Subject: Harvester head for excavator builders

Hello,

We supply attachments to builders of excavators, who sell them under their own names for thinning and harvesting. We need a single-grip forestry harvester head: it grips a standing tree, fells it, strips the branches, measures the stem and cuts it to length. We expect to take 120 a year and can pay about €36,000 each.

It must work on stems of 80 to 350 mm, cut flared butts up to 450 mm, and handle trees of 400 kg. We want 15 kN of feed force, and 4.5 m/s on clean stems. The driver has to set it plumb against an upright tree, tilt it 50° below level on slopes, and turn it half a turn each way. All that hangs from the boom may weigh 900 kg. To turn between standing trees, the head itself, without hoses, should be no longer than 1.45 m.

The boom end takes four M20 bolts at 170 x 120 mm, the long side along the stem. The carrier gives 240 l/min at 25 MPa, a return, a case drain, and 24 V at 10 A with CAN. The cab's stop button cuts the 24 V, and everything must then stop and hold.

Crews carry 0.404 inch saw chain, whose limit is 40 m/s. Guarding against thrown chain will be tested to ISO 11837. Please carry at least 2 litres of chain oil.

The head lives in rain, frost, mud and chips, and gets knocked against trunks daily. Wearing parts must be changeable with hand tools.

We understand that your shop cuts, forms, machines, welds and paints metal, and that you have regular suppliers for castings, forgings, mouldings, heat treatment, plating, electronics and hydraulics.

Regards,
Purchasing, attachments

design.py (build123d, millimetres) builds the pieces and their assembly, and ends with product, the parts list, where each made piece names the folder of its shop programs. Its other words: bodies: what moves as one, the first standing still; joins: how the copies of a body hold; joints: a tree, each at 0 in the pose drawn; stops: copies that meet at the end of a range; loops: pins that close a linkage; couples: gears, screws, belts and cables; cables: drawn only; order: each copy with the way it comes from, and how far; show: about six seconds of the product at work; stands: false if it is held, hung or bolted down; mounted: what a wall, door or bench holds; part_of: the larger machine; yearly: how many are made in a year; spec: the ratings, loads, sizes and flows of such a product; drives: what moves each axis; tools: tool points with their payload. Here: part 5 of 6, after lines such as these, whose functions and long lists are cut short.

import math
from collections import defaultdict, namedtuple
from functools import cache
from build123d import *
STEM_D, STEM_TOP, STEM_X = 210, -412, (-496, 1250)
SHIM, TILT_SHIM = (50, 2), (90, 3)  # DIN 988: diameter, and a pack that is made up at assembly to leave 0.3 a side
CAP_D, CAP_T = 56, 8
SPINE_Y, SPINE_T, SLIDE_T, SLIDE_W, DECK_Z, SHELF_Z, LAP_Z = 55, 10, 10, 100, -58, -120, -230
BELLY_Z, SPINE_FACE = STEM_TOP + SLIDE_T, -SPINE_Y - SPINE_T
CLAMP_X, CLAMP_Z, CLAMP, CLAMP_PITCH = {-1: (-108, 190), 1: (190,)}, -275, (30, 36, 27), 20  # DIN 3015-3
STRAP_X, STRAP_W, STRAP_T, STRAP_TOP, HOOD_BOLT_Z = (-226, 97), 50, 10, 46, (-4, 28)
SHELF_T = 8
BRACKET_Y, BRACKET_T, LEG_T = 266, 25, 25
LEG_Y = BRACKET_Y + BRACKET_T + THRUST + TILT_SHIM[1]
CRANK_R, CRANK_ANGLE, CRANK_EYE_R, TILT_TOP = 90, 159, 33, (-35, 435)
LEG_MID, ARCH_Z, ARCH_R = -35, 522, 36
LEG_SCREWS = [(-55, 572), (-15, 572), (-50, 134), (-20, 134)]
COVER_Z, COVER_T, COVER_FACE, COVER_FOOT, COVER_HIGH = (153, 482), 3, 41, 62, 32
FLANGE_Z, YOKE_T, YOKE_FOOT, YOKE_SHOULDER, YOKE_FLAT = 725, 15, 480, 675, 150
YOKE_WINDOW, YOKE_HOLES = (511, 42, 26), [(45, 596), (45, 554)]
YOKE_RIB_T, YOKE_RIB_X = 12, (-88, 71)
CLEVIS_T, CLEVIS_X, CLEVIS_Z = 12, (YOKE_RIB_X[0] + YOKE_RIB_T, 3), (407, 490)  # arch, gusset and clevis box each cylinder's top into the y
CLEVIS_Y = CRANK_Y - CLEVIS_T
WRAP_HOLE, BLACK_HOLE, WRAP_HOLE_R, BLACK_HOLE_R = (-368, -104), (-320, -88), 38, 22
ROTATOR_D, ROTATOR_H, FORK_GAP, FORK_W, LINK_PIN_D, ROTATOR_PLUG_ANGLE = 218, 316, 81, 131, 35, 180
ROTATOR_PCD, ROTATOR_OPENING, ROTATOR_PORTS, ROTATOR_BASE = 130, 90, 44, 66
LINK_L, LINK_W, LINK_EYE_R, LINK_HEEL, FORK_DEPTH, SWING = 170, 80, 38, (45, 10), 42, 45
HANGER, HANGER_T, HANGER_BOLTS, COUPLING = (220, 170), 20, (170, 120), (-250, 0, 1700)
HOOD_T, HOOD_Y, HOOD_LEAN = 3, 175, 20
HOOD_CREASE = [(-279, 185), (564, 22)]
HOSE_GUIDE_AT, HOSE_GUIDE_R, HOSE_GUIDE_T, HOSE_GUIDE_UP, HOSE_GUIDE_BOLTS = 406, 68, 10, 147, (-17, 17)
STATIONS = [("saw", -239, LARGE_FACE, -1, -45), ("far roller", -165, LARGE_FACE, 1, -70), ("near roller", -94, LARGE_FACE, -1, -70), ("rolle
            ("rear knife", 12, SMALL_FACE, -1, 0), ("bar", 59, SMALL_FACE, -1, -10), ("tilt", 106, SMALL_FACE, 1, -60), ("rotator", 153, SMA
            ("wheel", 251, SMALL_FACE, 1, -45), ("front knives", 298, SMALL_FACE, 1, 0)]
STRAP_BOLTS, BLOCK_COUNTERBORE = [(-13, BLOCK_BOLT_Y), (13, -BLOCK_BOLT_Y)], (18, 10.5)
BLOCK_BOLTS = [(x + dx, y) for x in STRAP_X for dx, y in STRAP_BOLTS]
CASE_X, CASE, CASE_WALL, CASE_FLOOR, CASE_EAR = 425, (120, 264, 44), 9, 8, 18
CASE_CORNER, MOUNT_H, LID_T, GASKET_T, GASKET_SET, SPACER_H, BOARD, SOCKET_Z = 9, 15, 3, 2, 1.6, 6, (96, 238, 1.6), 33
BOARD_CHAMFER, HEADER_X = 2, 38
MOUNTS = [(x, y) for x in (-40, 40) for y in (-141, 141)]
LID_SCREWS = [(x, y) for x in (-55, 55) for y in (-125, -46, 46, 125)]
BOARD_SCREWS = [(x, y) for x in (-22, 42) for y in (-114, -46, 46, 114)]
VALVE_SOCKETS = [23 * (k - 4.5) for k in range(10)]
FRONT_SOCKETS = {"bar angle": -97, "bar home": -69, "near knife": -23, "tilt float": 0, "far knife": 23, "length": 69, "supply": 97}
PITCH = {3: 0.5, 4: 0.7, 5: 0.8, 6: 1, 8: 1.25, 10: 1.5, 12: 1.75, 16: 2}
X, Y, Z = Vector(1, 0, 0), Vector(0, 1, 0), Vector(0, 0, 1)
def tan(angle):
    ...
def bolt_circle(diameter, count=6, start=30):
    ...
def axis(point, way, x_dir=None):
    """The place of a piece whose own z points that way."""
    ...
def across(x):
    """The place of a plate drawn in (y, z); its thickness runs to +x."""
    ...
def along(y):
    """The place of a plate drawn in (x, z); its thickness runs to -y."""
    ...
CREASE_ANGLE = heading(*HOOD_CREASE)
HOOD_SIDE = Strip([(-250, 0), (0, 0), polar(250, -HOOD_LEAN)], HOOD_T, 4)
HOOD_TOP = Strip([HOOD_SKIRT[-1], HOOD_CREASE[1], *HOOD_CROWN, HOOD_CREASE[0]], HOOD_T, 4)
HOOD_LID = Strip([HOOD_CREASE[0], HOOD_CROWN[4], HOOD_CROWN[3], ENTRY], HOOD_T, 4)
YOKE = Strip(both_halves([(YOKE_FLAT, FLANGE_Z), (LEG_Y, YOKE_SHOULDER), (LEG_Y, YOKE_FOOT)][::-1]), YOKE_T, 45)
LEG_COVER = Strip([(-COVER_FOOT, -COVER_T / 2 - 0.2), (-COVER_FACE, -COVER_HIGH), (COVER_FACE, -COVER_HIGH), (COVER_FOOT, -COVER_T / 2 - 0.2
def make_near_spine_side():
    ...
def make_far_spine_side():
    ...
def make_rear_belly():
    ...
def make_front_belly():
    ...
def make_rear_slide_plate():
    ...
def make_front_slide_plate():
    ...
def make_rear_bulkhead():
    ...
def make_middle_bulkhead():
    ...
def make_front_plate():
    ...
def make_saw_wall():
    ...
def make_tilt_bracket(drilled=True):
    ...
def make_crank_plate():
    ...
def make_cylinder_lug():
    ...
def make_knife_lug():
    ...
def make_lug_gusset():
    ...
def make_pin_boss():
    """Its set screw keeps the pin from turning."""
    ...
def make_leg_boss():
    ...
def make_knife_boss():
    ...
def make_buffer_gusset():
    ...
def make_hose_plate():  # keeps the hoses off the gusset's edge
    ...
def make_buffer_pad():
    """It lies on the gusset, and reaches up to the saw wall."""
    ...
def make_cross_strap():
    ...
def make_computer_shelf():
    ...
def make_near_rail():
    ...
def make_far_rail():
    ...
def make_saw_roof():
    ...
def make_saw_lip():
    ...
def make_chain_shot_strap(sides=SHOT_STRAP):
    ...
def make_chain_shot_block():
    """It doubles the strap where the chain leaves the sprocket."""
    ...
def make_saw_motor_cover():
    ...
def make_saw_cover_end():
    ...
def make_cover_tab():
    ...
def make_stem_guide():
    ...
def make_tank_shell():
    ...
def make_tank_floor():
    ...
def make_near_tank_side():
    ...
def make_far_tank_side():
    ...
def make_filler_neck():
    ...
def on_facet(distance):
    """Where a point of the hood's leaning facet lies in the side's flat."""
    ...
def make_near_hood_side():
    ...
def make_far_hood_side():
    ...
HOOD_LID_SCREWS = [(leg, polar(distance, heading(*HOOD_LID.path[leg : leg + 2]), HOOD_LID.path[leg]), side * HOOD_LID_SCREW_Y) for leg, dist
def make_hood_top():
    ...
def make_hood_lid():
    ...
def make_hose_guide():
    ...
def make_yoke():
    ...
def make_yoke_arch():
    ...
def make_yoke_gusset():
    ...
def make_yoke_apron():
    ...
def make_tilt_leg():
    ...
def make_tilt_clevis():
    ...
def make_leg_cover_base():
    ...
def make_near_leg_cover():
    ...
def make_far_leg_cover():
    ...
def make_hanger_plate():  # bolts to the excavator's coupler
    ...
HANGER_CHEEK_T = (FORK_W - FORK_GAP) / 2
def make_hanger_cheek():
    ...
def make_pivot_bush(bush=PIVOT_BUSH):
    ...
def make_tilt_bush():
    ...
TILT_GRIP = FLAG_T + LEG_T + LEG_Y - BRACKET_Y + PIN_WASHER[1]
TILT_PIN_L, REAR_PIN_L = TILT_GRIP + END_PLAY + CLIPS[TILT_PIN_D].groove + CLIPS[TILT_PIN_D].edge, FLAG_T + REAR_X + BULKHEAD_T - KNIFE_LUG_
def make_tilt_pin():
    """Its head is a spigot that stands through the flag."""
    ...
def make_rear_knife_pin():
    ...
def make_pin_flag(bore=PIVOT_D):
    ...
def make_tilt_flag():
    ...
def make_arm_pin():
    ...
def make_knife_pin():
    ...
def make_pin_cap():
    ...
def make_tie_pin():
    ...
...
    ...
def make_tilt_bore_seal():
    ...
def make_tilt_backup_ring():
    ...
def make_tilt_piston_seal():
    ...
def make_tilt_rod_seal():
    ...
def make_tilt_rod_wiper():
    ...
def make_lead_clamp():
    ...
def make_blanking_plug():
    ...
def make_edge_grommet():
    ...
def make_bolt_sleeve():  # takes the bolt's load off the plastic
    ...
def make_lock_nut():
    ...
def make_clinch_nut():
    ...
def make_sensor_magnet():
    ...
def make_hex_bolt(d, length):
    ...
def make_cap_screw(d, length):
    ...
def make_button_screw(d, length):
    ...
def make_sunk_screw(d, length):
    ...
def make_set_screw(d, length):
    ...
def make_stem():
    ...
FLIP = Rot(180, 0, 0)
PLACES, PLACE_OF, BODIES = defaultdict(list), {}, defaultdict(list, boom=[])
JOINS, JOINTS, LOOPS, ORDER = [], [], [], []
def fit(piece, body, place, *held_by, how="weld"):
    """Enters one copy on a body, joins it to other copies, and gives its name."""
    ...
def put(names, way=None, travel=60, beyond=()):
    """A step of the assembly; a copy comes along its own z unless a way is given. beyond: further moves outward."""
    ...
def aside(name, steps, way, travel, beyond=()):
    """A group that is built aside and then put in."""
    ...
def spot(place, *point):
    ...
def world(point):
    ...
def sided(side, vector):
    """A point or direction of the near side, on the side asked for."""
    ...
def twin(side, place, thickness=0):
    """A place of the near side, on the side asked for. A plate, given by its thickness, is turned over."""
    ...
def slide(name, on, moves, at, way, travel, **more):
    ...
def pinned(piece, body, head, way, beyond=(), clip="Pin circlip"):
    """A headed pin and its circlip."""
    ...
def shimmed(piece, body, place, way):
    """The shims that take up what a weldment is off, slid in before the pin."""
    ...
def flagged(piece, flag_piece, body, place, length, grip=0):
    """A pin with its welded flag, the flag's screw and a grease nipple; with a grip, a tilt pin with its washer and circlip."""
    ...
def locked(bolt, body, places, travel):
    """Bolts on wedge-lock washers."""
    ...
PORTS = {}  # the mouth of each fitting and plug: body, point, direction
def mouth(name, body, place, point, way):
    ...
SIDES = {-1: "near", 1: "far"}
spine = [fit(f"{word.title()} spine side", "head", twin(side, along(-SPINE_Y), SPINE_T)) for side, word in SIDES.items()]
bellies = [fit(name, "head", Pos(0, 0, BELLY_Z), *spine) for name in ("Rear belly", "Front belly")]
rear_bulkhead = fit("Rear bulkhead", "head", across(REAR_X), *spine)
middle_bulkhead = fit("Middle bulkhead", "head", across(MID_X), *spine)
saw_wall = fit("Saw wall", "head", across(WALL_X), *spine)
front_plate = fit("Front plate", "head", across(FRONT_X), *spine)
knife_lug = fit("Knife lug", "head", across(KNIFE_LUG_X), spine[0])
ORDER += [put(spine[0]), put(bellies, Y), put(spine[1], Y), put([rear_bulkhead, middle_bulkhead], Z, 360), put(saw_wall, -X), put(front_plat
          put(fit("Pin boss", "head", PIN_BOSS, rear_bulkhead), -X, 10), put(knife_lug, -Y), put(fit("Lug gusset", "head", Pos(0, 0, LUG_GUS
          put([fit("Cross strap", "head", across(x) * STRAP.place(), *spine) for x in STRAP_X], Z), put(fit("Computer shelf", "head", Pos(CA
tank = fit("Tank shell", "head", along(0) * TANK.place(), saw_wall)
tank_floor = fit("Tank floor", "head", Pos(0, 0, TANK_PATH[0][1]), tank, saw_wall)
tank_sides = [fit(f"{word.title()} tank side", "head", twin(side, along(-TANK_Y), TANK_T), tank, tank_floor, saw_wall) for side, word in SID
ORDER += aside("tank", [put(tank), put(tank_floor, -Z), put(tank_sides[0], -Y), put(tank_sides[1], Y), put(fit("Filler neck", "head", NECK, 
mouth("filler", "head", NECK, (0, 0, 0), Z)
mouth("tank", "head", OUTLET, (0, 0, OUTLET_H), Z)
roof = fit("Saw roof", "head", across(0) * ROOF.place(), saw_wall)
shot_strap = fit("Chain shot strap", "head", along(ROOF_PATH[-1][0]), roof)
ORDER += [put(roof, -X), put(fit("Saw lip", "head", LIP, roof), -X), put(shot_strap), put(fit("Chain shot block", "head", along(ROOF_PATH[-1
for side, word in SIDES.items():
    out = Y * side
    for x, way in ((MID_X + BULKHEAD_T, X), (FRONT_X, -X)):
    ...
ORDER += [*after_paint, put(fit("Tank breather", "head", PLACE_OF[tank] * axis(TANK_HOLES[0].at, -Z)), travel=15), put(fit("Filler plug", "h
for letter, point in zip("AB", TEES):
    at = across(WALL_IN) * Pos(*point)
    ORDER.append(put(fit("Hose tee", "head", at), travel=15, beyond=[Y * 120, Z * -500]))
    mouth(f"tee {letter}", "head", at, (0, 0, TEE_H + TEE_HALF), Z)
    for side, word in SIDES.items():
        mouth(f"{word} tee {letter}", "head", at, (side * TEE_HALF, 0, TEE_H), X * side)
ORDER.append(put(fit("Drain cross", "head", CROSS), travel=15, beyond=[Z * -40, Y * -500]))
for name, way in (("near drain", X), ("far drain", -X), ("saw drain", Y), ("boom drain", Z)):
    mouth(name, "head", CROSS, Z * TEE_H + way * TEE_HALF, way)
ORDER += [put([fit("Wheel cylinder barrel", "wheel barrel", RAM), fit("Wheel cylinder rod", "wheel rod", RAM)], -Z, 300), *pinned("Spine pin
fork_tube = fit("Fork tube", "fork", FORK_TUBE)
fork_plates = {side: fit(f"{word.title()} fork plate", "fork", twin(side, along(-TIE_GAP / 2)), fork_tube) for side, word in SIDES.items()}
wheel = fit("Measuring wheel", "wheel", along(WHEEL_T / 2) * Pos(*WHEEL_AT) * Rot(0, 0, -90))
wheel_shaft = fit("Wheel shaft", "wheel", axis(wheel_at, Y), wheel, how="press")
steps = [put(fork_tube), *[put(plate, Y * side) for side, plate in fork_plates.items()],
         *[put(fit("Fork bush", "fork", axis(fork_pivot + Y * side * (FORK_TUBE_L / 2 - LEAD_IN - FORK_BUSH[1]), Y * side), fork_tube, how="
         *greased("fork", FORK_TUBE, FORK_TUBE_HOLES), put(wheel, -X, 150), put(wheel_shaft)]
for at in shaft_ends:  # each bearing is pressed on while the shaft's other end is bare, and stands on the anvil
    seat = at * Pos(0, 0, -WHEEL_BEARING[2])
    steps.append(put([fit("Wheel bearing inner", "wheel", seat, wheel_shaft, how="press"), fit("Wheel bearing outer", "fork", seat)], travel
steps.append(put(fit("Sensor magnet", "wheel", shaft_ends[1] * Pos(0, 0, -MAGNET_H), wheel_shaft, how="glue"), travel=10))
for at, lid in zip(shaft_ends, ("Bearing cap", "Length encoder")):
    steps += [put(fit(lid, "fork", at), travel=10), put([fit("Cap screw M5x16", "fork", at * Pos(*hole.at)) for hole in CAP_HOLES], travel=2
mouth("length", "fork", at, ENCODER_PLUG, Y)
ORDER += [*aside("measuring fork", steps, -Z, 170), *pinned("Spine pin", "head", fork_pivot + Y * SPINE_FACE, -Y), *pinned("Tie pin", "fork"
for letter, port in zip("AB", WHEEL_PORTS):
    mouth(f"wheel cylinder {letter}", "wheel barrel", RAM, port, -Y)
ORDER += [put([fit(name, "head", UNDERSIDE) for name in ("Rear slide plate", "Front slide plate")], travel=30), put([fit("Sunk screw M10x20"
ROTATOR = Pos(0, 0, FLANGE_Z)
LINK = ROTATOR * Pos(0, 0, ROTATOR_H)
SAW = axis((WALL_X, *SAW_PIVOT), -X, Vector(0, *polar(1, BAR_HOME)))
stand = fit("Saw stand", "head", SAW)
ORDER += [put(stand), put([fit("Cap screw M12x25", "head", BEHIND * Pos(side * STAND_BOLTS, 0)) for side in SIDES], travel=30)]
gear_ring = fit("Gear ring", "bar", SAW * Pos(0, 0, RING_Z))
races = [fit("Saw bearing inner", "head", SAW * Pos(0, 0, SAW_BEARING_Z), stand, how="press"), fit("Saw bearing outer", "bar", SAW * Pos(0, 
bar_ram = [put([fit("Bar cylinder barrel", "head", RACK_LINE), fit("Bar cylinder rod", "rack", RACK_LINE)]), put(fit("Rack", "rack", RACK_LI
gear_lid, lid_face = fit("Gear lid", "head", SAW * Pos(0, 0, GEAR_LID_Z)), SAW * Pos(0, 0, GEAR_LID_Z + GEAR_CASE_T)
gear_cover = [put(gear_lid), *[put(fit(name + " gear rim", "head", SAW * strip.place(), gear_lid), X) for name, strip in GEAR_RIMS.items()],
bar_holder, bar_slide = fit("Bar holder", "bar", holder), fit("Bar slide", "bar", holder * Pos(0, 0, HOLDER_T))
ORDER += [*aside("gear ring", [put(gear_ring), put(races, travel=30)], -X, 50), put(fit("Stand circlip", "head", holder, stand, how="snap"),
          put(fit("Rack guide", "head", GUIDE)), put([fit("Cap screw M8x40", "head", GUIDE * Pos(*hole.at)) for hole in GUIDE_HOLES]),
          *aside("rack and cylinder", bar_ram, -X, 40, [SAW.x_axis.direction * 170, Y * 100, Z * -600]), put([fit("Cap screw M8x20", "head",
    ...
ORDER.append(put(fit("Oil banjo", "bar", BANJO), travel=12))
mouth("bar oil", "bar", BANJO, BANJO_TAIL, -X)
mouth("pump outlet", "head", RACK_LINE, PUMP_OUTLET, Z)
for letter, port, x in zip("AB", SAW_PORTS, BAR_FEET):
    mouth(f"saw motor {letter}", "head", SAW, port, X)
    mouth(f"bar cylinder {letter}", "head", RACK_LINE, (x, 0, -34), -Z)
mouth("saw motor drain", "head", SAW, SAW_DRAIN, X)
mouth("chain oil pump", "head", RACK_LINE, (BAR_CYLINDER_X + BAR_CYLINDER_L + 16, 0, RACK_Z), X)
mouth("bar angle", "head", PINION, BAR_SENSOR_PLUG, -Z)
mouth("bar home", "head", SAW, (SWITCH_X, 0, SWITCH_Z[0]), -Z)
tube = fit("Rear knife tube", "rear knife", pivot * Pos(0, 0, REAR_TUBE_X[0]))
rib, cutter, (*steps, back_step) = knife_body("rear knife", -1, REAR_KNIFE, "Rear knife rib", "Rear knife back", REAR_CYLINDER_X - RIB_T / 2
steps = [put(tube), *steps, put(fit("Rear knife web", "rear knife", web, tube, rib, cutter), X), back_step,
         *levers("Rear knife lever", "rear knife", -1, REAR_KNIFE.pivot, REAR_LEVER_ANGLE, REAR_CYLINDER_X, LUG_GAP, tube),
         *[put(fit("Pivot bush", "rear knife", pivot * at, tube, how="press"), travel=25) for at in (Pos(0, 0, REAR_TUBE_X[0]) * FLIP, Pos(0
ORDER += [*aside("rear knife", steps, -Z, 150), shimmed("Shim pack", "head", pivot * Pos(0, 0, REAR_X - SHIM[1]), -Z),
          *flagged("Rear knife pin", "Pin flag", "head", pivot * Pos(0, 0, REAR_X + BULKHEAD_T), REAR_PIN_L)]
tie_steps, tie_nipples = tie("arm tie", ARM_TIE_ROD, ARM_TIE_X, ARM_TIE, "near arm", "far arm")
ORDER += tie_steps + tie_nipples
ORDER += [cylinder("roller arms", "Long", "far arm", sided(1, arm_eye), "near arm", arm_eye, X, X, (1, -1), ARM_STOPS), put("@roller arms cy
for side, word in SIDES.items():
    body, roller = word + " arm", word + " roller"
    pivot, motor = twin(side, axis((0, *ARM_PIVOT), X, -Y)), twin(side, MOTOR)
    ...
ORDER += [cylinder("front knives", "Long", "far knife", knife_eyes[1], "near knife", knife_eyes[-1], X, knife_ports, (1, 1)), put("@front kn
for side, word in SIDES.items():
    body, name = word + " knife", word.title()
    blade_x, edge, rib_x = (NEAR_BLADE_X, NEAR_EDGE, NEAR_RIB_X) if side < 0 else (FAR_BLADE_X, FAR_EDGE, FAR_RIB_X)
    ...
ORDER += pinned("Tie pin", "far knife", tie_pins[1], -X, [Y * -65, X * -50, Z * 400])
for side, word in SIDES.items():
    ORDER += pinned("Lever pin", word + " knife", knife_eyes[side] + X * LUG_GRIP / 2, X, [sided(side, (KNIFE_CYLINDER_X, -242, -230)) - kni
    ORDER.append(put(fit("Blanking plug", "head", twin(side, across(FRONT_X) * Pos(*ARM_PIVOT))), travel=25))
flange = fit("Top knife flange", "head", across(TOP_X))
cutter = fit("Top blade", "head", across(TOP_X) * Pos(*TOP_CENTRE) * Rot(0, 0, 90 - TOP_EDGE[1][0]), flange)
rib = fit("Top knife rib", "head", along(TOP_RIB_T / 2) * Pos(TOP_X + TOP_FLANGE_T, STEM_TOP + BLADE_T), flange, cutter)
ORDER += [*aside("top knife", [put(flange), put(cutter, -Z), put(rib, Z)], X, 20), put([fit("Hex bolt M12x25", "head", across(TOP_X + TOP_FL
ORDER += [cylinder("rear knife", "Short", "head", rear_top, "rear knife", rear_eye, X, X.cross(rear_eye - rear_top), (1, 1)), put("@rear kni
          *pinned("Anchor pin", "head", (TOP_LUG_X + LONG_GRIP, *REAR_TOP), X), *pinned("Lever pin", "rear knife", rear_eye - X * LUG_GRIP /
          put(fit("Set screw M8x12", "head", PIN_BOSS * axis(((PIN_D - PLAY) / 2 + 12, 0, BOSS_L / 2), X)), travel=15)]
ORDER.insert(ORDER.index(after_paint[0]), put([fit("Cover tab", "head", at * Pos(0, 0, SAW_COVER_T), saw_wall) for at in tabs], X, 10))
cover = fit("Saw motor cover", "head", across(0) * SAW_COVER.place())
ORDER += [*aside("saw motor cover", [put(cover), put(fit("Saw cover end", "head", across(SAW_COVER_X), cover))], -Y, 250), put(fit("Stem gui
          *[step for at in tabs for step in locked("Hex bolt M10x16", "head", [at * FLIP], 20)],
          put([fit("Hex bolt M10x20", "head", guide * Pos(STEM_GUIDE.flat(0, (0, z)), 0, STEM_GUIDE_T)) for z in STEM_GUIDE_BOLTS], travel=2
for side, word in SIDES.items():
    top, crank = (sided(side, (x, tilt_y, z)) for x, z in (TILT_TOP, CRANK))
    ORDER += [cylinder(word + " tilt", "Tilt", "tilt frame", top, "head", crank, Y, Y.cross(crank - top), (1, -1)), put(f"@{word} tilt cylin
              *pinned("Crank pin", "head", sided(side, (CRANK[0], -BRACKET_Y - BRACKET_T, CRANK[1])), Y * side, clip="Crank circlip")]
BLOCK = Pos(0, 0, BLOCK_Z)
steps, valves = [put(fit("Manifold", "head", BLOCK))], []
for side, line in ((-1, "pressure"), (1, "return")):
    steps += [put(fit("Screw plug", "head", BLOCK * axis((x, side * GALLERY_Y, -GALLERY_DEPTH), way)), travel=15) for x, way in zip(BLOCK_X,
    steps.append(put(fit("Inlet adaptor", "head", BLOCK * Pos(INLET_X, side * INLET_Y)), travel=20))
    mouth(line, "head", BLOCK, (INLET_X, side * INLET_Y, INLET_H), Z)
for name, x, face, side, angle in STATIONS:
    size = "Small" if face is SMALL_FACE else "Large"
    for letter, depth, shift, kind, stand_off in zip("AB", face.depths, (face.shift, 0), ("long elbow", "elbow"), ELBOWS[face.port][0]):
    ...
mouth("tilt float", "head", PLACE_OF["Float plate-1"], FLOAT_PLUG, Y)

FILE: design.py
ORDER += [*aside("manifold", steps, Z, 250), put([fit("Cap screw M10x100", "head", BLOCK * Pos(*p, -BLOCK_COUNTERBORE[1])) for p in BLOCK_BOLTS], travel=115), *valves]

# Head computer
COMPUTER = Pos(CASE_X, 0, SHELF_Z + SHELF_T + MOUNT_H)
BOARD_Z = CASE_FLOOR + SPACER_H
SOCKETS = [*[(station[0] + " valve", -1, y) for station, y in zip(STATIONS, VALVE_SOCKETS)], *[(name, 1, y) for name, y in FRONT_SOCKETS.items()]]
steps = [put(fit("Computer case", "head", COMPUTER)), put([fit("Board spacer", "head", COMPUTER * Pos(x, y, CASE_FLOOR)) for x, y in BOARD_SCREWS]),
         put(fit("Control board", "head", COMPUTER * Pos(0, 0, BOARD_Z))), put([fit("Cap screw M3x6", "head", COMPUTER * Pos(x, y, BOARD_Z + BOARD[2])) for x, y in BOARD_SCREWS])]
for name, side, y in SOCKETS:
    at = COMPUTER * axis((side * CASE[0] / 2, y, SOCKET_Z), X * side, Z if side < 0 or name in ("supply", "tilt float") else -Z)
    steps.append(put(fit("Panel socket", "head", at), travel=12))
    mouth(name + " socket", "head", at, SOCKET_PLUG, X)
    mouth(name + " pins", "head", at, (0, 0, -CASE_WALL), -Z)
    mouth(name + " header", "head", COMPUTER, (side * HEADER_X, y, BOARD_Z + BOARD[2]), Z)
steps += [put(fit("Lid gasket", "head", COMPUTER * Pos(0, 0, CASE[2])), travel=10), put(fit("Computer lid", "head", COMPUTER * Pos(0, 0, CASE[2] + GASKET_SET)), travel=10),
          put([fit("Cap screw M4x12", "head", COMPUTER * Pos(x, y, CASE[2] + GASKET_SET + LID_T)) for x, y in LID_SCREWS], travel=15)]
ORDER += [put([fit("Rubber mount", "head", COMPUTER * Pos(x, y, -MOUNT_H)) for x, y in MOUNTS], travel=15), *aside("computer", steps, Z, 100),
          put([fit("Cap screw M6x16", "head", COMPUTER * Pos(x, y, CASE_FLOOR)) for x, y in MOUNTS])]

# Hood
HOOD = Pos(HOOD_CREASE[0][0], -HOOD_Y, HOOD_CREASE[0][1]) * Rot(0, -CREASE_ANGLE, 0) * axis((0, 0, 0), X, Z)
FACET = HOOD * HOOD_SIDE.place(1) * Pos(on_facet(HOSE_GUIDE_UP), -HOSE_GUIDE_AT)
hood_top = fit("Hood top", "head", along(0) * HOOD_TOP.place())
lid_screws = [along(0) * HOOD_LID.place(leg) * Pos(HOOD_LID.flat(leg, point), y) for leg, point, y in HOOD_LID_SCREWS]
steps = [put(hood_top), *[put(fit("Clinch nut", "head", at * Pos(0, 0, -HOOD_T) * FLIP, hood_top, how="press"), travel=10) for at in lid_screws],
         *[put(fit(f"{word.title()} hood side", "head", twin(side, HOOD * HOOD_SIDE.place()), hood_top), Y * side) for side, word in SIDES.items()]]
for side in SIDES:
    at = twin(side, FACET)
    steps += [put(fit("Hose guide", "head", at * Pos(0, 0, -HOSE_GUIDE_T)), at.x_axis.direction), *locked("Hex bolt M10x16", "head", [at * Pos(0, y, HOOD_T) for y in HOSE_GUIDE_BOLTS], 20)]
ORDER += [*aside("hood", steps, Z, 400), put(fit("Hood lid", "head", along(0) * HOOD_LID.place()), Z), *[put(fit("Button screw M6x10", "head", at * Pos(0, 0, HOOD_T)), travel=15) for at in lid_screws]]
for side in SIDES:
    ORDER += locked("Hex bolt M10x16", "head", [twin(side, along(-HOOD_Y - HOOD_T) * Pos(*p)) for p in zip(STRAP_X, HOOD_BOLT_Z)], 18)

# Tilt frame
yoke = fit("Yoke", "tilt frame", across(0) * YOKE.place())
arch, apron = (fit(name, "tilt frame", across(x), yoke) for name, x in zip(("Yoke arch", "Yoke apron"), YOKE_RIB_X))
steps = [put(yoke), put([arch, apron], -Z, 240)]
for side in SIDES:
    leg = fit("Tilt leg", "tilt frame", twin(side, along(-LEG_Y), LEG_T), yoke, arch)
    gusset = fit("Yoke gusset", "tilt frame", twin(side, across(CLEVIS_X[1]), YOKE_RIB_T), yoke, leg)
    steps += [put(leg, Y * side), put(fit("Leg boss", "tilt frame", twin(side, along(-BRACKET_Y) * Pos(*TILT_TOP)), leg), Y * -side),
              put(gusset, -Z, 240), put(fit("Tilt clevis", "tilt frame", twin(side, along(-CLEVIS_Y), CLEVIS_T), arch, gusset), Y * -side)]
ORDER += [{"group": "tilt frame", "steps": steps}, put("@tilt frame", Z, 500)]
for side, word in SIDES.items():
    face = along(-LEG_Y - LEG_T)
    base = fit("Leg cover base", "tilt frame", twin(side, face, COVER_T))
    cover = fit(word.title() + " leg cover", "tilt frame", twin(side, Pos(LEG_MID, -LEG_Y - LEG_T - COVER_T) * LEG_COVER.place()), base)
    ORDER += [shimmed("Tilt shim pack", "tilt frame", twin(side, along(TILT_SHIM[1] - LEG_Y)), X), *flagged("Tilt pin", "Tilt flag", "tilt frame", twin(side, face * Rot(0, 0, 90)), TILT_PIN_L, TILT_GRIP),
              *pinned("Leg pin", "tilt frame", sided(side, spot(face, *TILT_TOP)), Y * side, clip="Crank circlip"),
              *aside(word + " leg cover", [put(base), put(cover, Y * side)], Y * side, 30),
              put([fit("Hex bolt M8x20", "tilt frame", twin(side, face * Pos(x, z, COVER_T))) for x, z in LEG_SCREWS], travel=25)]

# Rotator, link and hanger; hanger and coupling bolt under the boom.
ORDER += [put([fit("Rotator rotor", "tilt frame", ROTATOR), fit("Rotator stator", "rotator", ROTATOR)]),
          put([fit("Cap screw M16x35", "tilt frame", ROTATOR * Pos(x, y, -YOKE_T) * FLIP) for x, y in bolt_circle(ROTATOR_PCD)], travel=150), put(fit("Swing link", "link", LINK), travel=100)]
hanger = fit("Hanger plate", "boom", LINK * Pos(0, 0, LINK_L + FORK_DEPTH))
ORDER += aside("hanger", [put(hanger), put([fit("Hanger cheek", "boom", twin(side, LINK * Pos(0, 0, LINK_L) * along(-FORK_GAP / 2), HANGER_CHEEK_T), hanger) for side in SIDES], -Z)], Z, 100)
for body, at in (("rotator", LINK * axis(X * FORK_W / 2, X)), ("boom", LINK * axis(Z * LINK_L - Y * FORK_W / 2, -Y))):
    end = at * Pos(0, 0, -FORK_W) * FLIP
    ORDER += [put(fit("Link pin", body, at), travel=FORK_W + 5), put(fit("Pin cap", body, end), travel=10), put(fit("Hex bolt M12x25", body, end * Pos(0, 0, CAP_T)), travel=30)]
for letter, side in zip("AB", SIDES):
    mouth(f"rotator port {letter}", "tilt frame", ROTATOR, (side * ROTATOR_PORTS / 2, 0, -32), -Z)
COUPLING_AT = Pos(*COUPLING) * FLIP
ORDER.append(put(fit("Boom coupling", "boom", COUPLING_AT), Z))

STEM = across(STEM_X[0]) * Pos(0, STEM_TOP - STEM_D / 2)
ORDER.append(put(fit("Stem", "stem", STEM), travel=1200))
slide("stem", "head", "stem", STEM.position, -X, (0, 900), comes_out=True)

# ---------------------------------------------------------------- hoses and cables
BEND = 3.3  # bend radius, in diameters
MOTOR_HOSE, HOSE, OIL_HOSE, BAR_HOSE, LEAD, WIRES = 24, 12, 9, 6, 6, 1.8  # DN16, DN6, two for chain oil, four cores of 0.5 mm2, ribbon
RUBBER, WRAP = "black rubber", "#f2b705 plastic"

# The main one hangs from the stick near the rotator's axis. At half a turn its 2.3 m reach back over the yoke, past the rotator.
# The leg wraps stand out in a bow that pays out as the head tilts up.
MAIN_WRAP = [("boom", Vector(COUPLING) - Z * 100, -Z), ("boom", (-470, 0, 1215), (-0.8, 0, -0.6)), ("boom", (-692, 0, 700), (0.02, 0, -1)), ("boom", (-640, 0, 490), (0.55, 0, -0.85)),
             ("head", (-330, 0, 343), (1, 0, 0.02)), ("head", (45, 0, 396), (1, 0, 0.07)), ("head", (152, 0, 377), (0.87, 0, -0.49)), ("head", (207, 0, 228), (-0.2, 0, -1))]
FEED_WRAP = [("head", (WRAP_HOLE[0], -300, WRAP_HOLE[1]), (0.05, -1, -0.15)), ("head", (-332, -392, -180), (0.45, -0.3, -0.85)), ("{} arm", (-105, -397, -392), (0.85, 0.13, -0.5))]
LEG_WRAP = [("head", (BLACK_HOLE[0], -302, BLACK_HOLE[1]), (0.15, -1, -0.1)), ("head", (-205, -452, -128), (1, -0.4, -0.05)), ("tilt frame", (-60, -425, 10), (0.2, 0.55, 0.85)),
            ("tilt frame", (-66, -376, 83), (-0.3, 0.5, 0.85)), ("tilt frame", (-108, -345, 160), (-0.45, 0.3, 0.85)), ("tilt frame", (-128, -319, 215), (-0.1, 0.6, 0.8))]
MAIN_WRAP_D, FEED_WRAP_D, LEG_WRAP_D = 95, 65, 36

# Each way: straight length out of the first fitting, corners, straight length into the last
WAYS = {
    "bar A": [8, (-31, -75, -161), (-245, -159, -241), (-327, -234, -274), 13],
    "bar B": [19, (-30, -91, -181), (-279, -94, -240), 5],
    "bar angle": [16, (-313, -337, -505), (-301, -187, -424), (-295, -149, -393), (-279, -135, -364), (-215, -125, -298), 7],
    "bar angle socket": [6, (402, -126, -176), 17],
    "bar home": [10, (-296, -163, -396), (-265, -129, -359), (-202, -107, -302), 8],
    "bar home socket": [4, (254, -87, -251), (303, -85, -224), (416, -78, -163), (482, -72, -124), 8],
    "bar valve": [66, (326, 65, 29), 8],
    "drain": [19, (218, -88, 116), (99, -120, 36), (-93, -129, -92), (-276, -120, -237), 12],
    "far drain": [6, (-364, 54, -188), (-323, 245, -102), 16],
    "far knife": [15, (254, 115, -277), (405, 52, -186), (438, 40, -164), 10],
    "far roller A": [48, 32],
    "far roller B": [33, 76],
    "far roller valve": [17, (-39, 90, 231), (6, 87, 239), (181, 58, 244), (362, -5, 147), 5],
    "far tee A": [3, (-393, 214, -40), 15],
    "far tee B": [9, (-319, 222, -96), 4],
    "front knives A": [50, (313, 42, -106), (342, -3, -149), (407, 5, -187), 32],
    "front knives B": [33, (307, 1, -102), (326, -98, -114), (374, -168, -158), 37],
    "front knives valve": [9, (323, 88, 140), 2],
    "length": [46, (-38, 30, -217), 37],
    "length socket": [4, (355, 107, -213), 16],
    "near drain": [26, (-319, -244, -109), 19],
    "near knife": [12, (244, -124, -295), (298, -99, -258), (367, -68, -211), (426, -42, -171), 12],
    "near roller A": [10, (-283, -158, -43), 30],
    "near roller B": [13, (-252, -115, -31), (-312, -152, -61), 54],
    "near roller valve": [16, (88, 111, 137), (325, 44, 64), 9],
    "near tee A": [91, 8],
    "near tee B": [6, (-346, -203, -53), 8],
    "rear knife A": [38, (-192, -97, -43), 196],
    "rear knife B": [12, (-31, -97, -109), (-126, -125, -209), (-205, -147, -282), 41],
    "rear knife valve": [14, (98, 108, 101), (328, 48, 58), 7],
    "roller arms A": [10, (154, 26, -78), 25],
    "roller arms B": [21, (60, 124, -78), (51, 131, -149), (6, 85, -153), 21],
    "roller arms valve": [19, (193, 84, 224), (322, 50, 155), (342, 7, 58), 5],
    "rotator A": [5, (-42, -121, -140), (-276, -105, -116), 28],
    "rotator B": [49, (-26, -154, -43), (-124, -84, -56), (-319, -63, -10), (-341, 26, -45), (-349, 230, -143), 18],
    "rotator valve": [14, (255, 116, 128), 22],
    "saw A": [87, (-332, -189, -223), 27],
    "saw B": [26, (-322, -143, -193), 26],
    "saw drain": [16, 7],
    "saw valve": [16, (-69, 108, 179), (165, 111, 128), (325, 41, 71), 11],
    "supply": [27, (306, 27, 172), 14],
    "tank": [90, (-435, -100, -124), 48],
    "tilt A": [14, (-197, 152, 40), (-284, 66, 3), 19],
    "tilt B": [10, (15, 105, -28), (-146, 89, -35), (-276, 73, -41), 19],
    "tilt float": [30, 27],
    "tilt valve": [16, (298, 122, 109), 7],
    "wheel A": [4, (91, 79, -172), 31],
    "wheel B": [4, (105, 80, -198), 39],
    "wheel valve": [14, (330, 92, 146), (336, 85, 63), 48],
}
BAR_LOOP = [45, spot(SAW, 10, -125, 108), 80]
TILT_LOOP = ("tilt frame", (-112, -268, 250), (0.45, 0.9, 0))
LEG_WAY = [(LEG_MID - 10, -338, 165), (LEG_MID, -338, YOKE_WINDOW[0]), (LEG_MID, -235, YOKE_WINDOW[0]), (LEG_MID, -160, 640)]


def run(d, start, end, way):
    """The points of a line between two mouths, in straights and bends. Its last bend goes with the second mouth."""
    (body, first, out), (last_body, last, back) = start, end
    corners = [first, first + out * way[0], *map(Vector, way[1:-1]), last + back * way[-1], last]
    points = [start]
    for k, (before, corner, after) in enumerate(zip(corners, corners[1:], corners[2:]), 1):
        a, b = (corner - before).normalized(), (after - corner).normalized()
        setback = BEND * d * tan(a.get_angle(b) / 2)
        for point, heads in ((corner - a * setback, a), (corner + b * setback, b)):
            if min((point - points[-1][1]).length, (point - last).length) > d / 2:
                points.append((last_body if k == len(way) else body, point, heads))
    return [*points, (last_body, last, -back)]


def laid(points, side=-1):
    return [(body.format(SIDES[side]), sided(side, point), sided(side, way).normalized()) for body, point, way in points]


def strand(wrap, offset):
    """A line inside a wrap, which starts so far off its middle and follows its bends without twisting."""
    points, before = [], wrap[0][2]
    offset = (offset - before * offset.dot(before)).normalized() * offset.length
    for body, point, way in wrap:
        if way is not before:
            offset = offset.rotate(Axis((0, 0, 0), before.cross(way)), before.get_angle(way))
        points.append((body, point + offset, way))
        before = way
    return points


def into(port, d, points):
    """From a fitting to a line in a wrap, and along it."""
    body, point, way = points[0]
    return run(d, PORTS[port], (body, point, -way), WAYS[port]) + points[1:]


def ending(port):
    body, point, way = PORTS[port]
    return [(body, point, -way)]


def cable(d, points, finish=RUBBER):
    return {"d": d, "finish": finish, "through": [[body, world(point), list(way)] for body, point, way in points]}


def line(d, start, end, way=None):
    return cable(d, run(d, PORTS[start], PORTS[end], way or WAYS[start]))


CABLES = [cable(MAIN_WRAP_D, laid(MAIN_WRAP), WRAP)]
for (name, (x, y, d)), port in zip(SUPPLY_LINES.items(), ("pressure", "return", "boom drain", "supply socket")):
    points = [("boom", spot(COUPLING_AT, x, -y, NIPPLE_L), -Z), *strand(laid(MAIN_WRAP), Vector(x, y))]
    CABLES.append(cable(d, points + (ending(port) if name == port else run(d, points[-1], PORTS[port], WAYS[name])[1:])))
for (side, word), turn in zip(SIDES.items(), "AB"):
    feed_wrap, leg_wrap = laid(FEED_WRAP, side), laid(LEG_WRAP, side)
    CABLES += [cable(FEED_WRAP_D, feed_wrap, WRAP), cable(LEG_WRAP_D, leg_wrap, "black plastic")]
    for letter, way in zip("AB", SIDES):
        CABLES.append(cable(MOTOR_HOSE, into(f"{word} roller {letter}", MOTOR_HOSE, strand(feed_wrap, Vector(-6, 0, 12) * way)) + ending(f"{word} roller motor {letter}")))
        points = into(f"{word} tee {letter}", HOSE, strand(leg_wrap, Vector(7 * way, 0, 4))) + laid([TILT_LOOP] * (letter == "B"), side)
        CABLES.append(cable(HOSE, points + ending(f"{word} tilt cylinder {letter}")))
    CABLES.append(cable(HOSE, into(word + " drain", HOSE, strand(feed_wrap, Vector(18, 0, 9))) + ending(word + " roller motor drain")))
    points = into(f"rotator {turn}", HOSE, strand(leg_wrap, Z * -8)[:3])
    CABLES.append(cable(HOSE, points + run(HOSE, points[-1], PORTS[f"rotator port {turn}"], [40, *[sided(side, p) for p in LEG_WAY], 50])[1:]))
for letter in "AB":
    CABLES += [line(MOTOR_HOSE, f"saw {letter}", f"saw motor {letter}"), line(HOSE, f"tilt {letter}", f"tee {letter}")]
    CABLES += [line(HOSE, f"{name} {letter}", f"{name} cylinder {letter}") for name in ("roller arms", "rear knife", "front knives", "wheel", "bar")]
CABLES += [line(HOSE, "saw drain", "saw motor drain"), line(OIL_HOSE, "tank", "chain oil pump"), line(BAR_HOSE, "pump outlet", "bar oil", BAR_LOOP)]
CABLES += [line(LEAD, name, name + " socket") for name in (*[station[0] + " valve" for station in STATIONS], "tilt float", "near knife", "far knife")]
for name, side, slot in (("bar angle", -1, -1), ("bar home", -1, 1), ("length", 1, 1)):
    first, last = (("head", Vector(CLAMP_X[side][end] + way * CLAMP[0] / 2, side * (CLAMP[2] / 2 - SPINE_FACE), CLAMP_Z + slot * CLAMP_PITCH / 2), X * way) for end, way in ((0, -1), (-1, 1)))
    CABLES.append(cable(LEAD, run(LEAD, PORTS[name], first, WAYS[name]) + run(LEAD, last, PORTS[name + " socket"], WAYS[name + " socket"])))
CABLES += [cable(WIRES, [PORTS[name + " pins"], *ending(name + " header")], "grey plastic") for name, _, _ in SOCKETS]


def copies(name, piece):
    return [place * piece for place in PLACES[name]]


if __name__ == "__main__":
    assembly = Compound(children=[
        PLACES["Near spine side"][0] * make_near_spine_side(),  # Near spine side-1
        PLACES["Far spine side"][0] * make_far_spine_side(),  # Far spine side-1
        PLACES["Rear belly"][0] * make_rear_belly(),  # Rear belly-1
        PLACES["Front belly"][0] * make_front_belly(),  # Front belly-1
        PLACES["Rear bulkhead"][0] * make_rear_bulkhead(),  # Rear bulkhead-1
        PLACES["Middle bulkhead"][0] * make_middle_bulkhead(),  # Middle bulkhead-1
        PLACES["Saw wall"][0] * make_saw_wall(),  # Saw wall-1
        PLACES["Front plate"][0] * make_front_plate(),  # Front plate-1
        PLACES["Pin boss"][0] * make_pin_boss(),  # Pin boss-1
        PLACES["Knife lug"][0] * make_knife_lug(),  # Knife lug-1
        PLACES["Lug gusset"][0] * make_lug_gusset(),  # Lug gusset-1
        *copies("Cross strap", make_cross_strap()),  # Cross strap
        PLACES["Computer shelf"][0] * make_computer_shelf(),  # Computer shelf-1
        PLACES["Tank shell"][0] * make_tank_shell(),  # Tank shell-1
        PLACES["Tank floor"][0] * make_tank_floor(),  # Tank floor-1
        PLACES["Near tank side"][0] * make_near_tank_side(),  # Near tank side-1
        PLACES["Far tank side"][0] * make_far_tank_side(),  # Far tank side-1
        PLACES["Filler neck"][0] * make_filler_neck(),  # Filler neck-1
        PLACES["Tank outlet"][0] * make_tank_outlet(),  # Tank outlet-1
        PLACES["Saw roof"][0] * make_saw_roof(),  # Saw roof-1
        PLACES["Chain shot strap"][0] * make_chain_shot_strap(),  # Chain shot strap-1
        PLACES["Saw lip"][0] * make_saw_lip(),  # Saw lip-1
        PLACES["Chain shot block"][0] * make_chain_shot_block(),  # Chain shot block-1
        *copies("Knife boss", make_knife_boss()),  # Knife boss
        *copies("Pivot bush", make_pivot_bush()),  # Pivot bush
        *copies("Grease nipple", make_grease_nipple()),  # Grease nipple
        *copies("Crank plate", make_crank_plate()),  # Crank plate
        *copies("Tilt bracket", make_tilt_bracket()),  # Tilt bracket
        *copies("Cylinder lug", make_cylinder_lug()),  # Cylinder lug
        *copies("Buffer gusset", make_buffer_gusset()),  # Buffer gusset
        PLACES["Near rail"][0] * make_near_rail(),  # Near rail-1
        *copies("Hex bolt M8x35", make_hex_bolt(8, 35)),  # Hex bolt M8x35
        *copies("Buffer pad", make_buffer_pad()),  # Buffer pad
        *copies("Tilt bush", make_tilt_bush()),  # Tilt bush
        *copies("Tilt buffer", make_tilt_buffer()),  # Tilt buffer
        *copies("Lock nut", make_lock_nut()),  # Lock nut
        *copies("Hose plate", make_hose_plate()),  # Hose plate
        *copies("Bolt sleeve", make_bolt_sleeve()),  # Bolt sleeve
        *copies("Hex bolt M8x20", make_hex_bolt(8, 20)),  # Hex bolt M8x20
        *copies("Lead clamp", make_lead_clamp()),  # Lead clamp
        *copies("Cap screw M6x35", make_cap_screw(6, 35)),  # Cap screw M6x35
        *copies("Edge grommet", make_edge_grommet()),  # Edge grommet
        *copies("Knife sensor", make_knife_sensor()),  # Knife sensor
        *copies("Cap screw M6x16", make_cap_screw(6, 16)),  # Cap screw M6x16
        PLACES["Far rail"][0] * make_far_rail(),  # Far rail-1
        PLACES["Tank breather"][0] * make_tank_breather(),  # Tank breather-1
        PLACES["Filler plug"][0] * make_filler_plug(),  # Filler plug-1
        *copies("Hose tee", make_hose_tee()),  # Hose tee
        PLACES["Drain cross"][0] * make_drain_cross(),  # Drain cross-1
        PLACES["Wheel cylinder barrel"][0] * make_wheel_cylinder_barrel(),  # Wheel cylinder barrel-1
        PLACES["Wheel cylinder rod"][0] * make_wheel_cylinder_rod(),  # Wheel cylinder rod-1

        *copies("Spine pin", make_spine_pin()),  # Spine pin
        *copies("Pin circlip", make_pin_circlip()),  # Pin circlip
        PLACES["Fork tube"][0] * make_fork_tube(),  # Fork tube-1
        PLACES["Near fork plate"][0] * make_near_fork_plate(),  # Near fork plate-1
        PLACES["Far fork plate"][0] * make_far_fork_plate(),  # Far fork plate-1
        PLACES["Measuring wheel"][0] * make_measuring_wheel(),  # Measuring wheel-1
        PLACES["Wheel shaft"][0] * make_wheel_shaft(),  # Wheel shaft-1
        *copies("Fork bush", make_fork_bush()),  # Fork bush
        *copies("Sensor magnet", make_sensor_magnet()),  # Sensor magnet
        *copies("Wheel bearing inner", make_wheel_bearing_inner()),  # Wheel bearing inner
        *copies("Wheel bearing outer", make_wheel_bearing_outer()),  # Wheel bearing outer
        PLACES["Bearing cap"][0] * make_bearing_cap(),  # Bearing cap-1
        *copies("Cap screw M5x16", make_cap_screw(5, 16)),  # Cap screw M5x16
        PLACES["Length encoder"][0] * make_length_encoder(),  # Length encoder-1
        *copies("Tie pin", make_tie_pin()),  # Tie pin
        PLACES["Rear slide plate"][0] * make_rear_slide_plate(),  # Rear slide plate-1
        PLACES["Front slide plate"][0] * make_front_slide_plate(),  # Front slide plate-1
        *copies("Sunk screw M10x20", make_sunk_screw(10, 20)),  # Sunk screw M10x20
        PLACES["Saw stand"][0] * make_saw_stand(),  # Saw stand-1
        *copies("Cap screw M12x25", make_cap_screw(12, 25)),  # Cap screw M12x25
        PLACES["Gear ring"][0] * make_gear_ring(),  # Gear ring-1
        PLACES["Saw bearing inner"][0] * make_saw_bearing_inner(),  # Saw bearing inner-1
        PLACES["Saw bearing outer"][0] * make_saw_bearing_outer(),  # Saw bearing outer-1
        PLACES["Bar cylinder barrel"][0] * make_bar_cylinder_barrel(),  # Bar cylinder barrel-1
        PLACES["Bar cylinder rod"][0] * make_bar_cylinder_rod(),  # Bar cylinder rod-1
        PLACES["Rack"][0] * make_rack(),  # Rack-1
        PLACES["Gear lid"][0] * make_gear_lid(),  # Gear lid-1
        PLACES["Lower gear rim"][0] * make_lower_gear_rim(),  # Lower gear rim-1
        PLACES["Upper gear rim"][0] * make_upper_gear_rim(),  # Upper gear rim-1
        PLACES["Bar holder"][0] * make_bar_holder(),  # Bar holder-1
        PLACES["Bar slide"][0] * make_bar_slide(),  # Bar slide-1
        PLACES["Stand circlip"][0] * make_stand_circlip(),  # Stand circlip-1
        PLACES["Rack guide"][0] * make_rack_guide(),  # Rack guide-1
        *copies("Cap screw M8x40", make_cap_screw(8, 40)),  # Cap screw M8x40
        *copies("Cap screw M8x20", make_cap_screw(8, 20)),  # Cap screw M8x20
        PLACES["Bar sensor case"][0] * make_bar_sensor_case(),  # Bar sensor case-1
        PLACES["Bar sensor shaft"][0] * make_bar_sensor_shaft(),  # Bar sensor shaft-1
        PLACES["Sensor gear"][0] * make_sensor_gear(),  # Sensor gear-1
        PLACES["Set screw M5x8"][0] * make_set_screw(5, 8),  # Set screw M5x8-1
        PLACES["Home switch"][0] * make_home_switch(),  # Home switch-1
        *copies("Lid spacer", make_lid_spacer()),  # Lid spacer
        *copies("Button screw M6x10", make_button_screw(6, 10)),  # Button screw M6x10
        PLACES["Saw motor case"][0] * make_saw_motor_case(),  # Saw motor case-1
        PLACES["Saw motor shaft"][0] * make_saw_motor_shaft(),  # Saw motor shaft-1
        *copies("Cap screw M12x35", make_cap_screw(12, 35)),  # Cap screw M12x35
        PLACES["Tension lug"][0] * make_tension_lug(),  # Tension lug-1
        *copies("Cap screw M8x25", make_cap_screw(8, 25)),  # Cap screw M8x25
        PLACES["Drive sprocket"][0] * make_drive_sprocket(),  # Drive sprocket-1
        PLACES["Tension pin"][0] * make_tension_pin(),  # Tension pin-1
        PLACES["Cap screw M6x70"][0] * make_cap_screw(6, 70),  # Cap screw M6x70-1
        PLACES["Saw bar"][0] * make_saw_bar(),  # Saw bar-1
        PLACES["Nose sprocket"][0] * make_nose_sprocket(),  # Nose sprocket-1
        PLACES["Bar clamp"][0] * make_bar_clamp(),  # Bar clamp-1
        PLACES["Saw chain"][0] * make_saw_chain(),  # Saw chain-1
        *copies("Large lock washer", make_large_lock_washer()),  # Large lock washer
        *copies("Hex bolt M12x50", make_hex_bolt(12, 50)),  # Hex bolt M12x50
        PLACES["Chain catcher"][0] * make_chain_catcher(),  # Chain catcher-1
        PLACES["Oil banjo"][0] * make_oil_banjo(),  # Oil banjo-1
        PLACES["Rear knife tube"][0] * make_rear_knife_tube(),  # Rear knife tube-1
        PLACES["Rear knife rib"][0] * make_rear_knife_rib(),  # Rear knife rib-1
        PLACES["Rear blade"][0] * make_rear_blade(),  # Rear blade-1
        PLACES["Rear knife web"][0] * make_rear_knife_web(),  # Rear knife web-1
        PLACES["Rear knife back"][0] * make_rear_knife_back(),  # Rear knife back-1
        *copies("Rear knife lever", make_rear_knife_lever()),  # Rear knife lever
        *copies("Shim pack", make_shim_pack()),  # Shim pack
        PLACES["Pin flag"][0] * make_pin_flag(),  # Pin flag-1
        PLACES["Rear knife pin"][0] * make_rear_knife_pin(),  # Rear knife pin-1
        *copies("Sunk screw M10x25", make_sunk_screw(10, 25)),  # Sunk screw M10x25
        PLACES["Arm tie rod"][0] * make_arm_tie_rod(),  # Arm tie rod-1
        *copies("Arm tie bush", make_arm_tie_bush()),  # Arm tie bush
        *copies("Long barrel", make_long_barrel()),  # Long barrel
        *copies("Cylinder base", make_cylinder_base()),  # Cylinder base
        *copies("Port elbow", make_port_elbow()),  # Port elbow
        *copies("Cylinder eye", make_cylinder_eye()),  # Cylinder eye
        *copies("Eye bush", make_eye_bush()),  # Eye bush
        *copies("Long rod", make_long_rod()),  # Long rod
        *copies("Gland", make_gland()),  # Gland
        *copies("Rod seal", make_rod_seal()),  # Rod seal
        *copies("Back-up ring", make_backup_ring()),  # Back-up ring
        *copies("Bore seal", make_bore_seal()),  # Bore seal
        *copies("Rod wiper", make_rod_wiper()),  # Rod wiper
        PLACES["Stop piston"][0] * make_stop_piston(),  # Stop piston-1
        *copies("Piston seal", make_piston_seal()),  # Piston seal
        *copies("Arm tube", make_arm_tube()),  # Arm tube
        *copies("Arm cheek", make_arm_cheek()),  # Arm cheek
        *copies("Arm lever", make_arm_lever()),  # Arm lever
        *copies("Tie lever", make_tie_lever()),  # Tie lever
        *copies("Motor plate", make_motor_plate()),  # Motor plate
        *copies("Arm web", make_arm_web()),  # Arm web
        *copies("Arm pin", make_arm_pin()),  # Arm pin
        *copies("Pin cap", make_pin_cap()),  # Pin cap
        *copies("Hex bolt M12x25", make_hex_bolt(12, 25)),  # Hex bolt M12x25
        *copies("Arm tie pin", make_arm_tie_pin()),  # Arm tie pin
        *copies("Lever pin", make_lever_pin()),  # Lever pin
        *copies("Feed motor case", make_feed_motor_case()),  # Feed motor case
        *copies("Feed motor hub", make_feed_motor_hub()),  # Feed motor hub
        *copies("Cap screw M16x35", make_cap_screw(16, 35)),  # Cap screw M16x35
        *copies("Small elbow", make_small_elbow()),  # Small elbow
        *copies("Large elbow", make_large_elbow()),  # Large elbow
        *copies("Roller drum", make_roller_drum()),  # Roller drum
        *copies("Spike ring", make_spike_ring()),  # Spike ring
        *copies("Top spike ring", make_top_spike_ring()),  # Top spike ring
        *copies("Roller disc", make_roller_disc()),  # Roller disc
        *copies("Roller guard", make_roller_guard()),  # Roller guard
        *copies("Guard rim", make_guard_rim()),  # Guard rim
        *copies("Guard ear", make_guard_ear()),  # Guard ear
        *copies("Hex bolt M12x35", make_hex_bolt(12, 35)),  # Hex bolt M12x35
        PLACES["Near motor cover"][0] * make_near_motor_cover(),  # Near motor cover-1
        *copies("Small lock washer", make_small_lock_washer()),  # Small lock washer
        *copies("Hex bolt M10x16", make_hex_bolt(10, 16)),  # Hex bolt M10x16
        PLACES["Far motor cover"][0] * make_far_motor_cover(),  # Far motor cover-1
        *copies("Piston", make_piston()),  # Piston
        *copies("Knife tube", make_knife_tube()),  # Knife tube
        *copies("Knife rib", make_knife_rib()),  # Knife rib
        PLACES["Near blade"][0] * make_near_blade(),  # Near blade-1
        *copies("Knife back", make_knife_back()),  # Knife back
        PLACES["Near knife web"][0] * make_near_knife_web(),  # Near knife web-1
        *copies("Knife lever", make_knife_lever()),  # Knife lever
        *copies("Knife tie lever", make_knife_tie_lever()),  # Knife tie lever
        PLACES["Knife tie rod"][0] * make_knife_tie_rod(),  # Knife tie rod-1
        *copies("Knife tie bush", make_knife_tie_bush()),  # Knife tie bush
        *copies("Knife pin", make_knife_pin()),  # Knife pin
        PLACES["Far blade"][0] * make_far_blade(),  # Far blade-1
        PLACES["Far knife web"][0] * make_far_knife_web(),  # Far knife web-1
        *copies("Blanking plug", make_blanking_plug()),  # Blanking plug
        PLACES["Top knife flange"][0] * make_top_knife_flange(),  # Top knife flange-1
        PLACES["Top blade"][0] * make_top_blade(),  # Top blade-1
        PLACES["Top knife rib"][0] * make_top_knife_rib(),  # Top knife rib-1
        PLACES["Short barrel"][0] * make_short_barrel(),  # Short barrel-1
        PLACES["Short rod"][0] * make_short_rod(),  # Short rod-1
        PLACES["Anchor pin"][0] * make_anchor_pin(),  # Anchor pin-1
        PLACES["Set screw M8x12"][0] * make_set_screw(8, 12),  # Set screw M8x12-1
        *copies("Cover tab", make_cover_tab()),  # Cover tab
        PLACES["Saw motor cover"][0] * make_saw_motor_cover(),  # Saw motor cover-1
        PLACES["Saw cover end"][0] * make_saw_cover_end(),  # Saw cover end-1
        PLACES["Stem guide"][0] * make_stem_guide(),  # Stem guide-1
        *copies("Hex bolt M10x20", make_hex_bolt(10, 20)),  # Hex bolt M10x20
        *copies("Tilt barrel", make_tilt_barrel()),  # Tilt barrel
        *copies("Tilt cylinder base", make_tilt_cylinder_base()),  # Tilt cylinder base
        *copies("Tilt port elbow", make_tilt_port_elbow()),  # Tilt port elbow
        *copies("Tilt cylinder eye", make_tilt_cylinder_eye()),  # Tilt cylinder eye
        *copies("Tilt eye bush", make_tilt_eye_bush()),  # Tilt eye bush
        *copies("Tilt rod", make_tilt_rod()),  # Tilt rod
        *copies("Tilt gland", make_tilt_gland()),  # Tilt gland
        *copies("Tilt rod seal", make_tilt_rod_seal()),  # Tilt rod seal
        *copies("Tilt back-up ring", make_tilt_backup_ring()),  # Tilt back-up ring
        *copies("Tilt bore seal", make_tilt_bore_seal()),  # Tilt bore seal
        *copies("Tilt rod wiper", make_tilt_rod_wiper()),  # Tilt rod wiper
        *copies("Tilt piston", make_tilt_piston()),  # Tilt piston
        *copies("Tilt piston seal", make_tilt_piston_seal()),  # Tilt piston seal
        *copies("Crank pin", make_crank_pin()),  # Crank pin
        *copies("Crank circlip", make_crank_circlip()),  # Crank circlip
        PLACES["Manifold"][0] * make_manifold(),  # Manifold-1
        *copies("Screw plug", make_screw_plug()),  # Screw plug
        *copies("Inlet adaptor", make_inlet_adaptor()),  # Inlet adaptor
        *copies("Large long elbow", make_large_long_elbow()),  # Large long elbow
        *copies("Large relief plate", make_large_relief_plate()),  # Large relief plate
        *copies("Large valve", make_large_valve()),  # Large valve
        *copies("Cap screw M6x90", make_cap_screw(6, 90)),  # Cap screw M6x90
        *copies("Small long elbow", make_small_long_elbow()),  # Small long elbow
        *copies("Relief plate", make_relief_plate()),  # Relief plate
        PLACES["Check plate"][0] * make_check_plate(),  # Check plate-1
        *copies("Reducing plate", make_reducing_plate()),  # Reducing plate
        *copies("Small valve", make_small_valve()),  # Small valve
        *copies("Cap screw M5x170", make_cap_screw(5, 170)),  # Cap screw M5x170
        *copies("Cap screw M5x90", make_cap_screw(5, 90)),  # Cap screw M5x90
        *copies("Flow plate", make_flow_plate()),  # Flow plate
        *copies("Cap screw M5x130", make_cap_screw(5, 130)),  # Cap screw M5x130
        PLACES["Float plate"][0] * make_float_plate(),  # Float plate-1
        *copies("Cap screw M10x100", make_cap_screw(10, 100)),  # Cap screw M10x100
        PLACES["Computer case"][0] * make_computer_case(),  # Computer case-1
        *copies("Board spacer", make_board_spacer()),  # Board spacer
        PLACES["Control board"][0] * make_control_board(),  # Control board-1
        *copies("Cap screw M3x6", make_cap_screw(3, 6)),  # Cap screw M3x6
        *copies("Panel socket", make_panel_socket()),  # Panel socket
        PLACES["Lid gasket"][0] * make_lid_gasket(),  # Lid gasket-1
        PLACES["Computer lid"][0] * make_computer_lid(),  # Computer lid-1
        *copies("Cap screw M4x12", make_cap_screw(4, 12)),  # Cap screw M4x12
        *copies("Rubber mount", make_rubber_mount()),  # Rubber mount
        PLACES["Hood top"][0] * make_hood_top(),  # Hood top-1
        *copies("Clinch nut", make_clinch_nut()),  # Clinch nut
        PLACES["Near hood side"][0] * make_near_hood_side(),  # Near hood side-1
        PLACES["Far hood side"][0] * make_far_hood_side(),  # Far hood side-1
        *copies("Hose guide", make_hose_guide()),  # Hose guide
        PLACES["Hood lid"][0] * make_hood_lid(),  # Hood lid-1
        PLACES["Yoke"][0] * make_yoke(),  # Yoke-1
        PLACES["Yoke arch"][0] * make_yoke_arch(),  # Yoke arch-1
        PLACES["Yoke apron"][0] * make_yoke_apron(),  # Yoke apron-1
        *copies("Tilt leg", make_tilt_leg()),  # Tilt leg
        *copies("Yoke gusset", make_yoke_gusset()),  # Yoke gusset
        *copies("Leg boss", make_leg_boss()),  # Leg boss
        *copies("Tilt clevis", make_tilt_clevis()),  # Tilt clevis
        *copies("Leg cover base", make_leg_cover_base()),  # Leg cover base
        PLACES["Near leg cover"][0] * make_near_leg_cover(),  # Near leg cover-1
        *copies("Tilt shim pack", make_tilt_shim_pack()),  # Tilt shim pack
        *copies("Tilt flag", make_tilt_flag()),  # Tilt flag
        *copies("Tilt pin", make_tilt_pin()),  # Tilt pin
        *copies("Pin washer", make_pin_washer()),  # Pin washer
        *copies("Tilt circlip", make_tilt_circlip()),  # Tilt circlip
        *copies("Leg pin", make_leg_pin()),  # Leg pin
        PLACES["Far leg cover"][0] * make_far_leg_cover(),  # Far leg cover-1
        PLACES["Rotator rotor"][0] * make_rotator_rotor(),  # Rotator rotor-1
        PLACES["Rotator stator"][0] * make_rotator_stator(),  # Rotator stator-1
        PLACES["Swing link"][0] * make_swing_link(),  # Swing link-1
        PLACES["Hanger plate"][0] * make_hanger_plate(),  # Hanger plate-1
        *copies("Hanger cheek", make_hanger_cheek()),  # Hanger cheek
        *copies("Link pin", make_link_pin()),  # Link pin
        PLACES["Boom coupling"][0] * make_boom_coupling(),  # Boom coupling-1
        PLACES["Stem"][0] * make_stem(),  # Stem-1
    ])

S355, S235, WEAR, ALLOY = "structural steel S355", "mild steel S235", "wear steel 450 HB", "alloy steel 42CrMo4"
GREY, DARK, BLACK, YELLOW = "#a9aeb8 paint", "#565c68 paint", "#1e222b paint", "#f2b705 paint"


def made(material, finish, *names, **more):
    return {name: {"folder": name.lower().replace(" ", "_"), "material": material, "finish": finish, **more} for name in names}


def bought(name, finish, grams, *threads, material="steel", **more):
    return {"bought": name, "finish": finish, "material": material, "grams": grams, **({"threads": list(threads)} if threads else {}), **more}


def thread(male, d, start, end, pitch=None):
    """A thread between two points, or two heights on the piece's axis."""
    start, end = (list(p) if isinstance(p, tuple) else [0, 0, p] for p in (start, end))
    return {"male": male, "d": d, "pitch": pitch or PITCH[d], "from": start, "to": end}
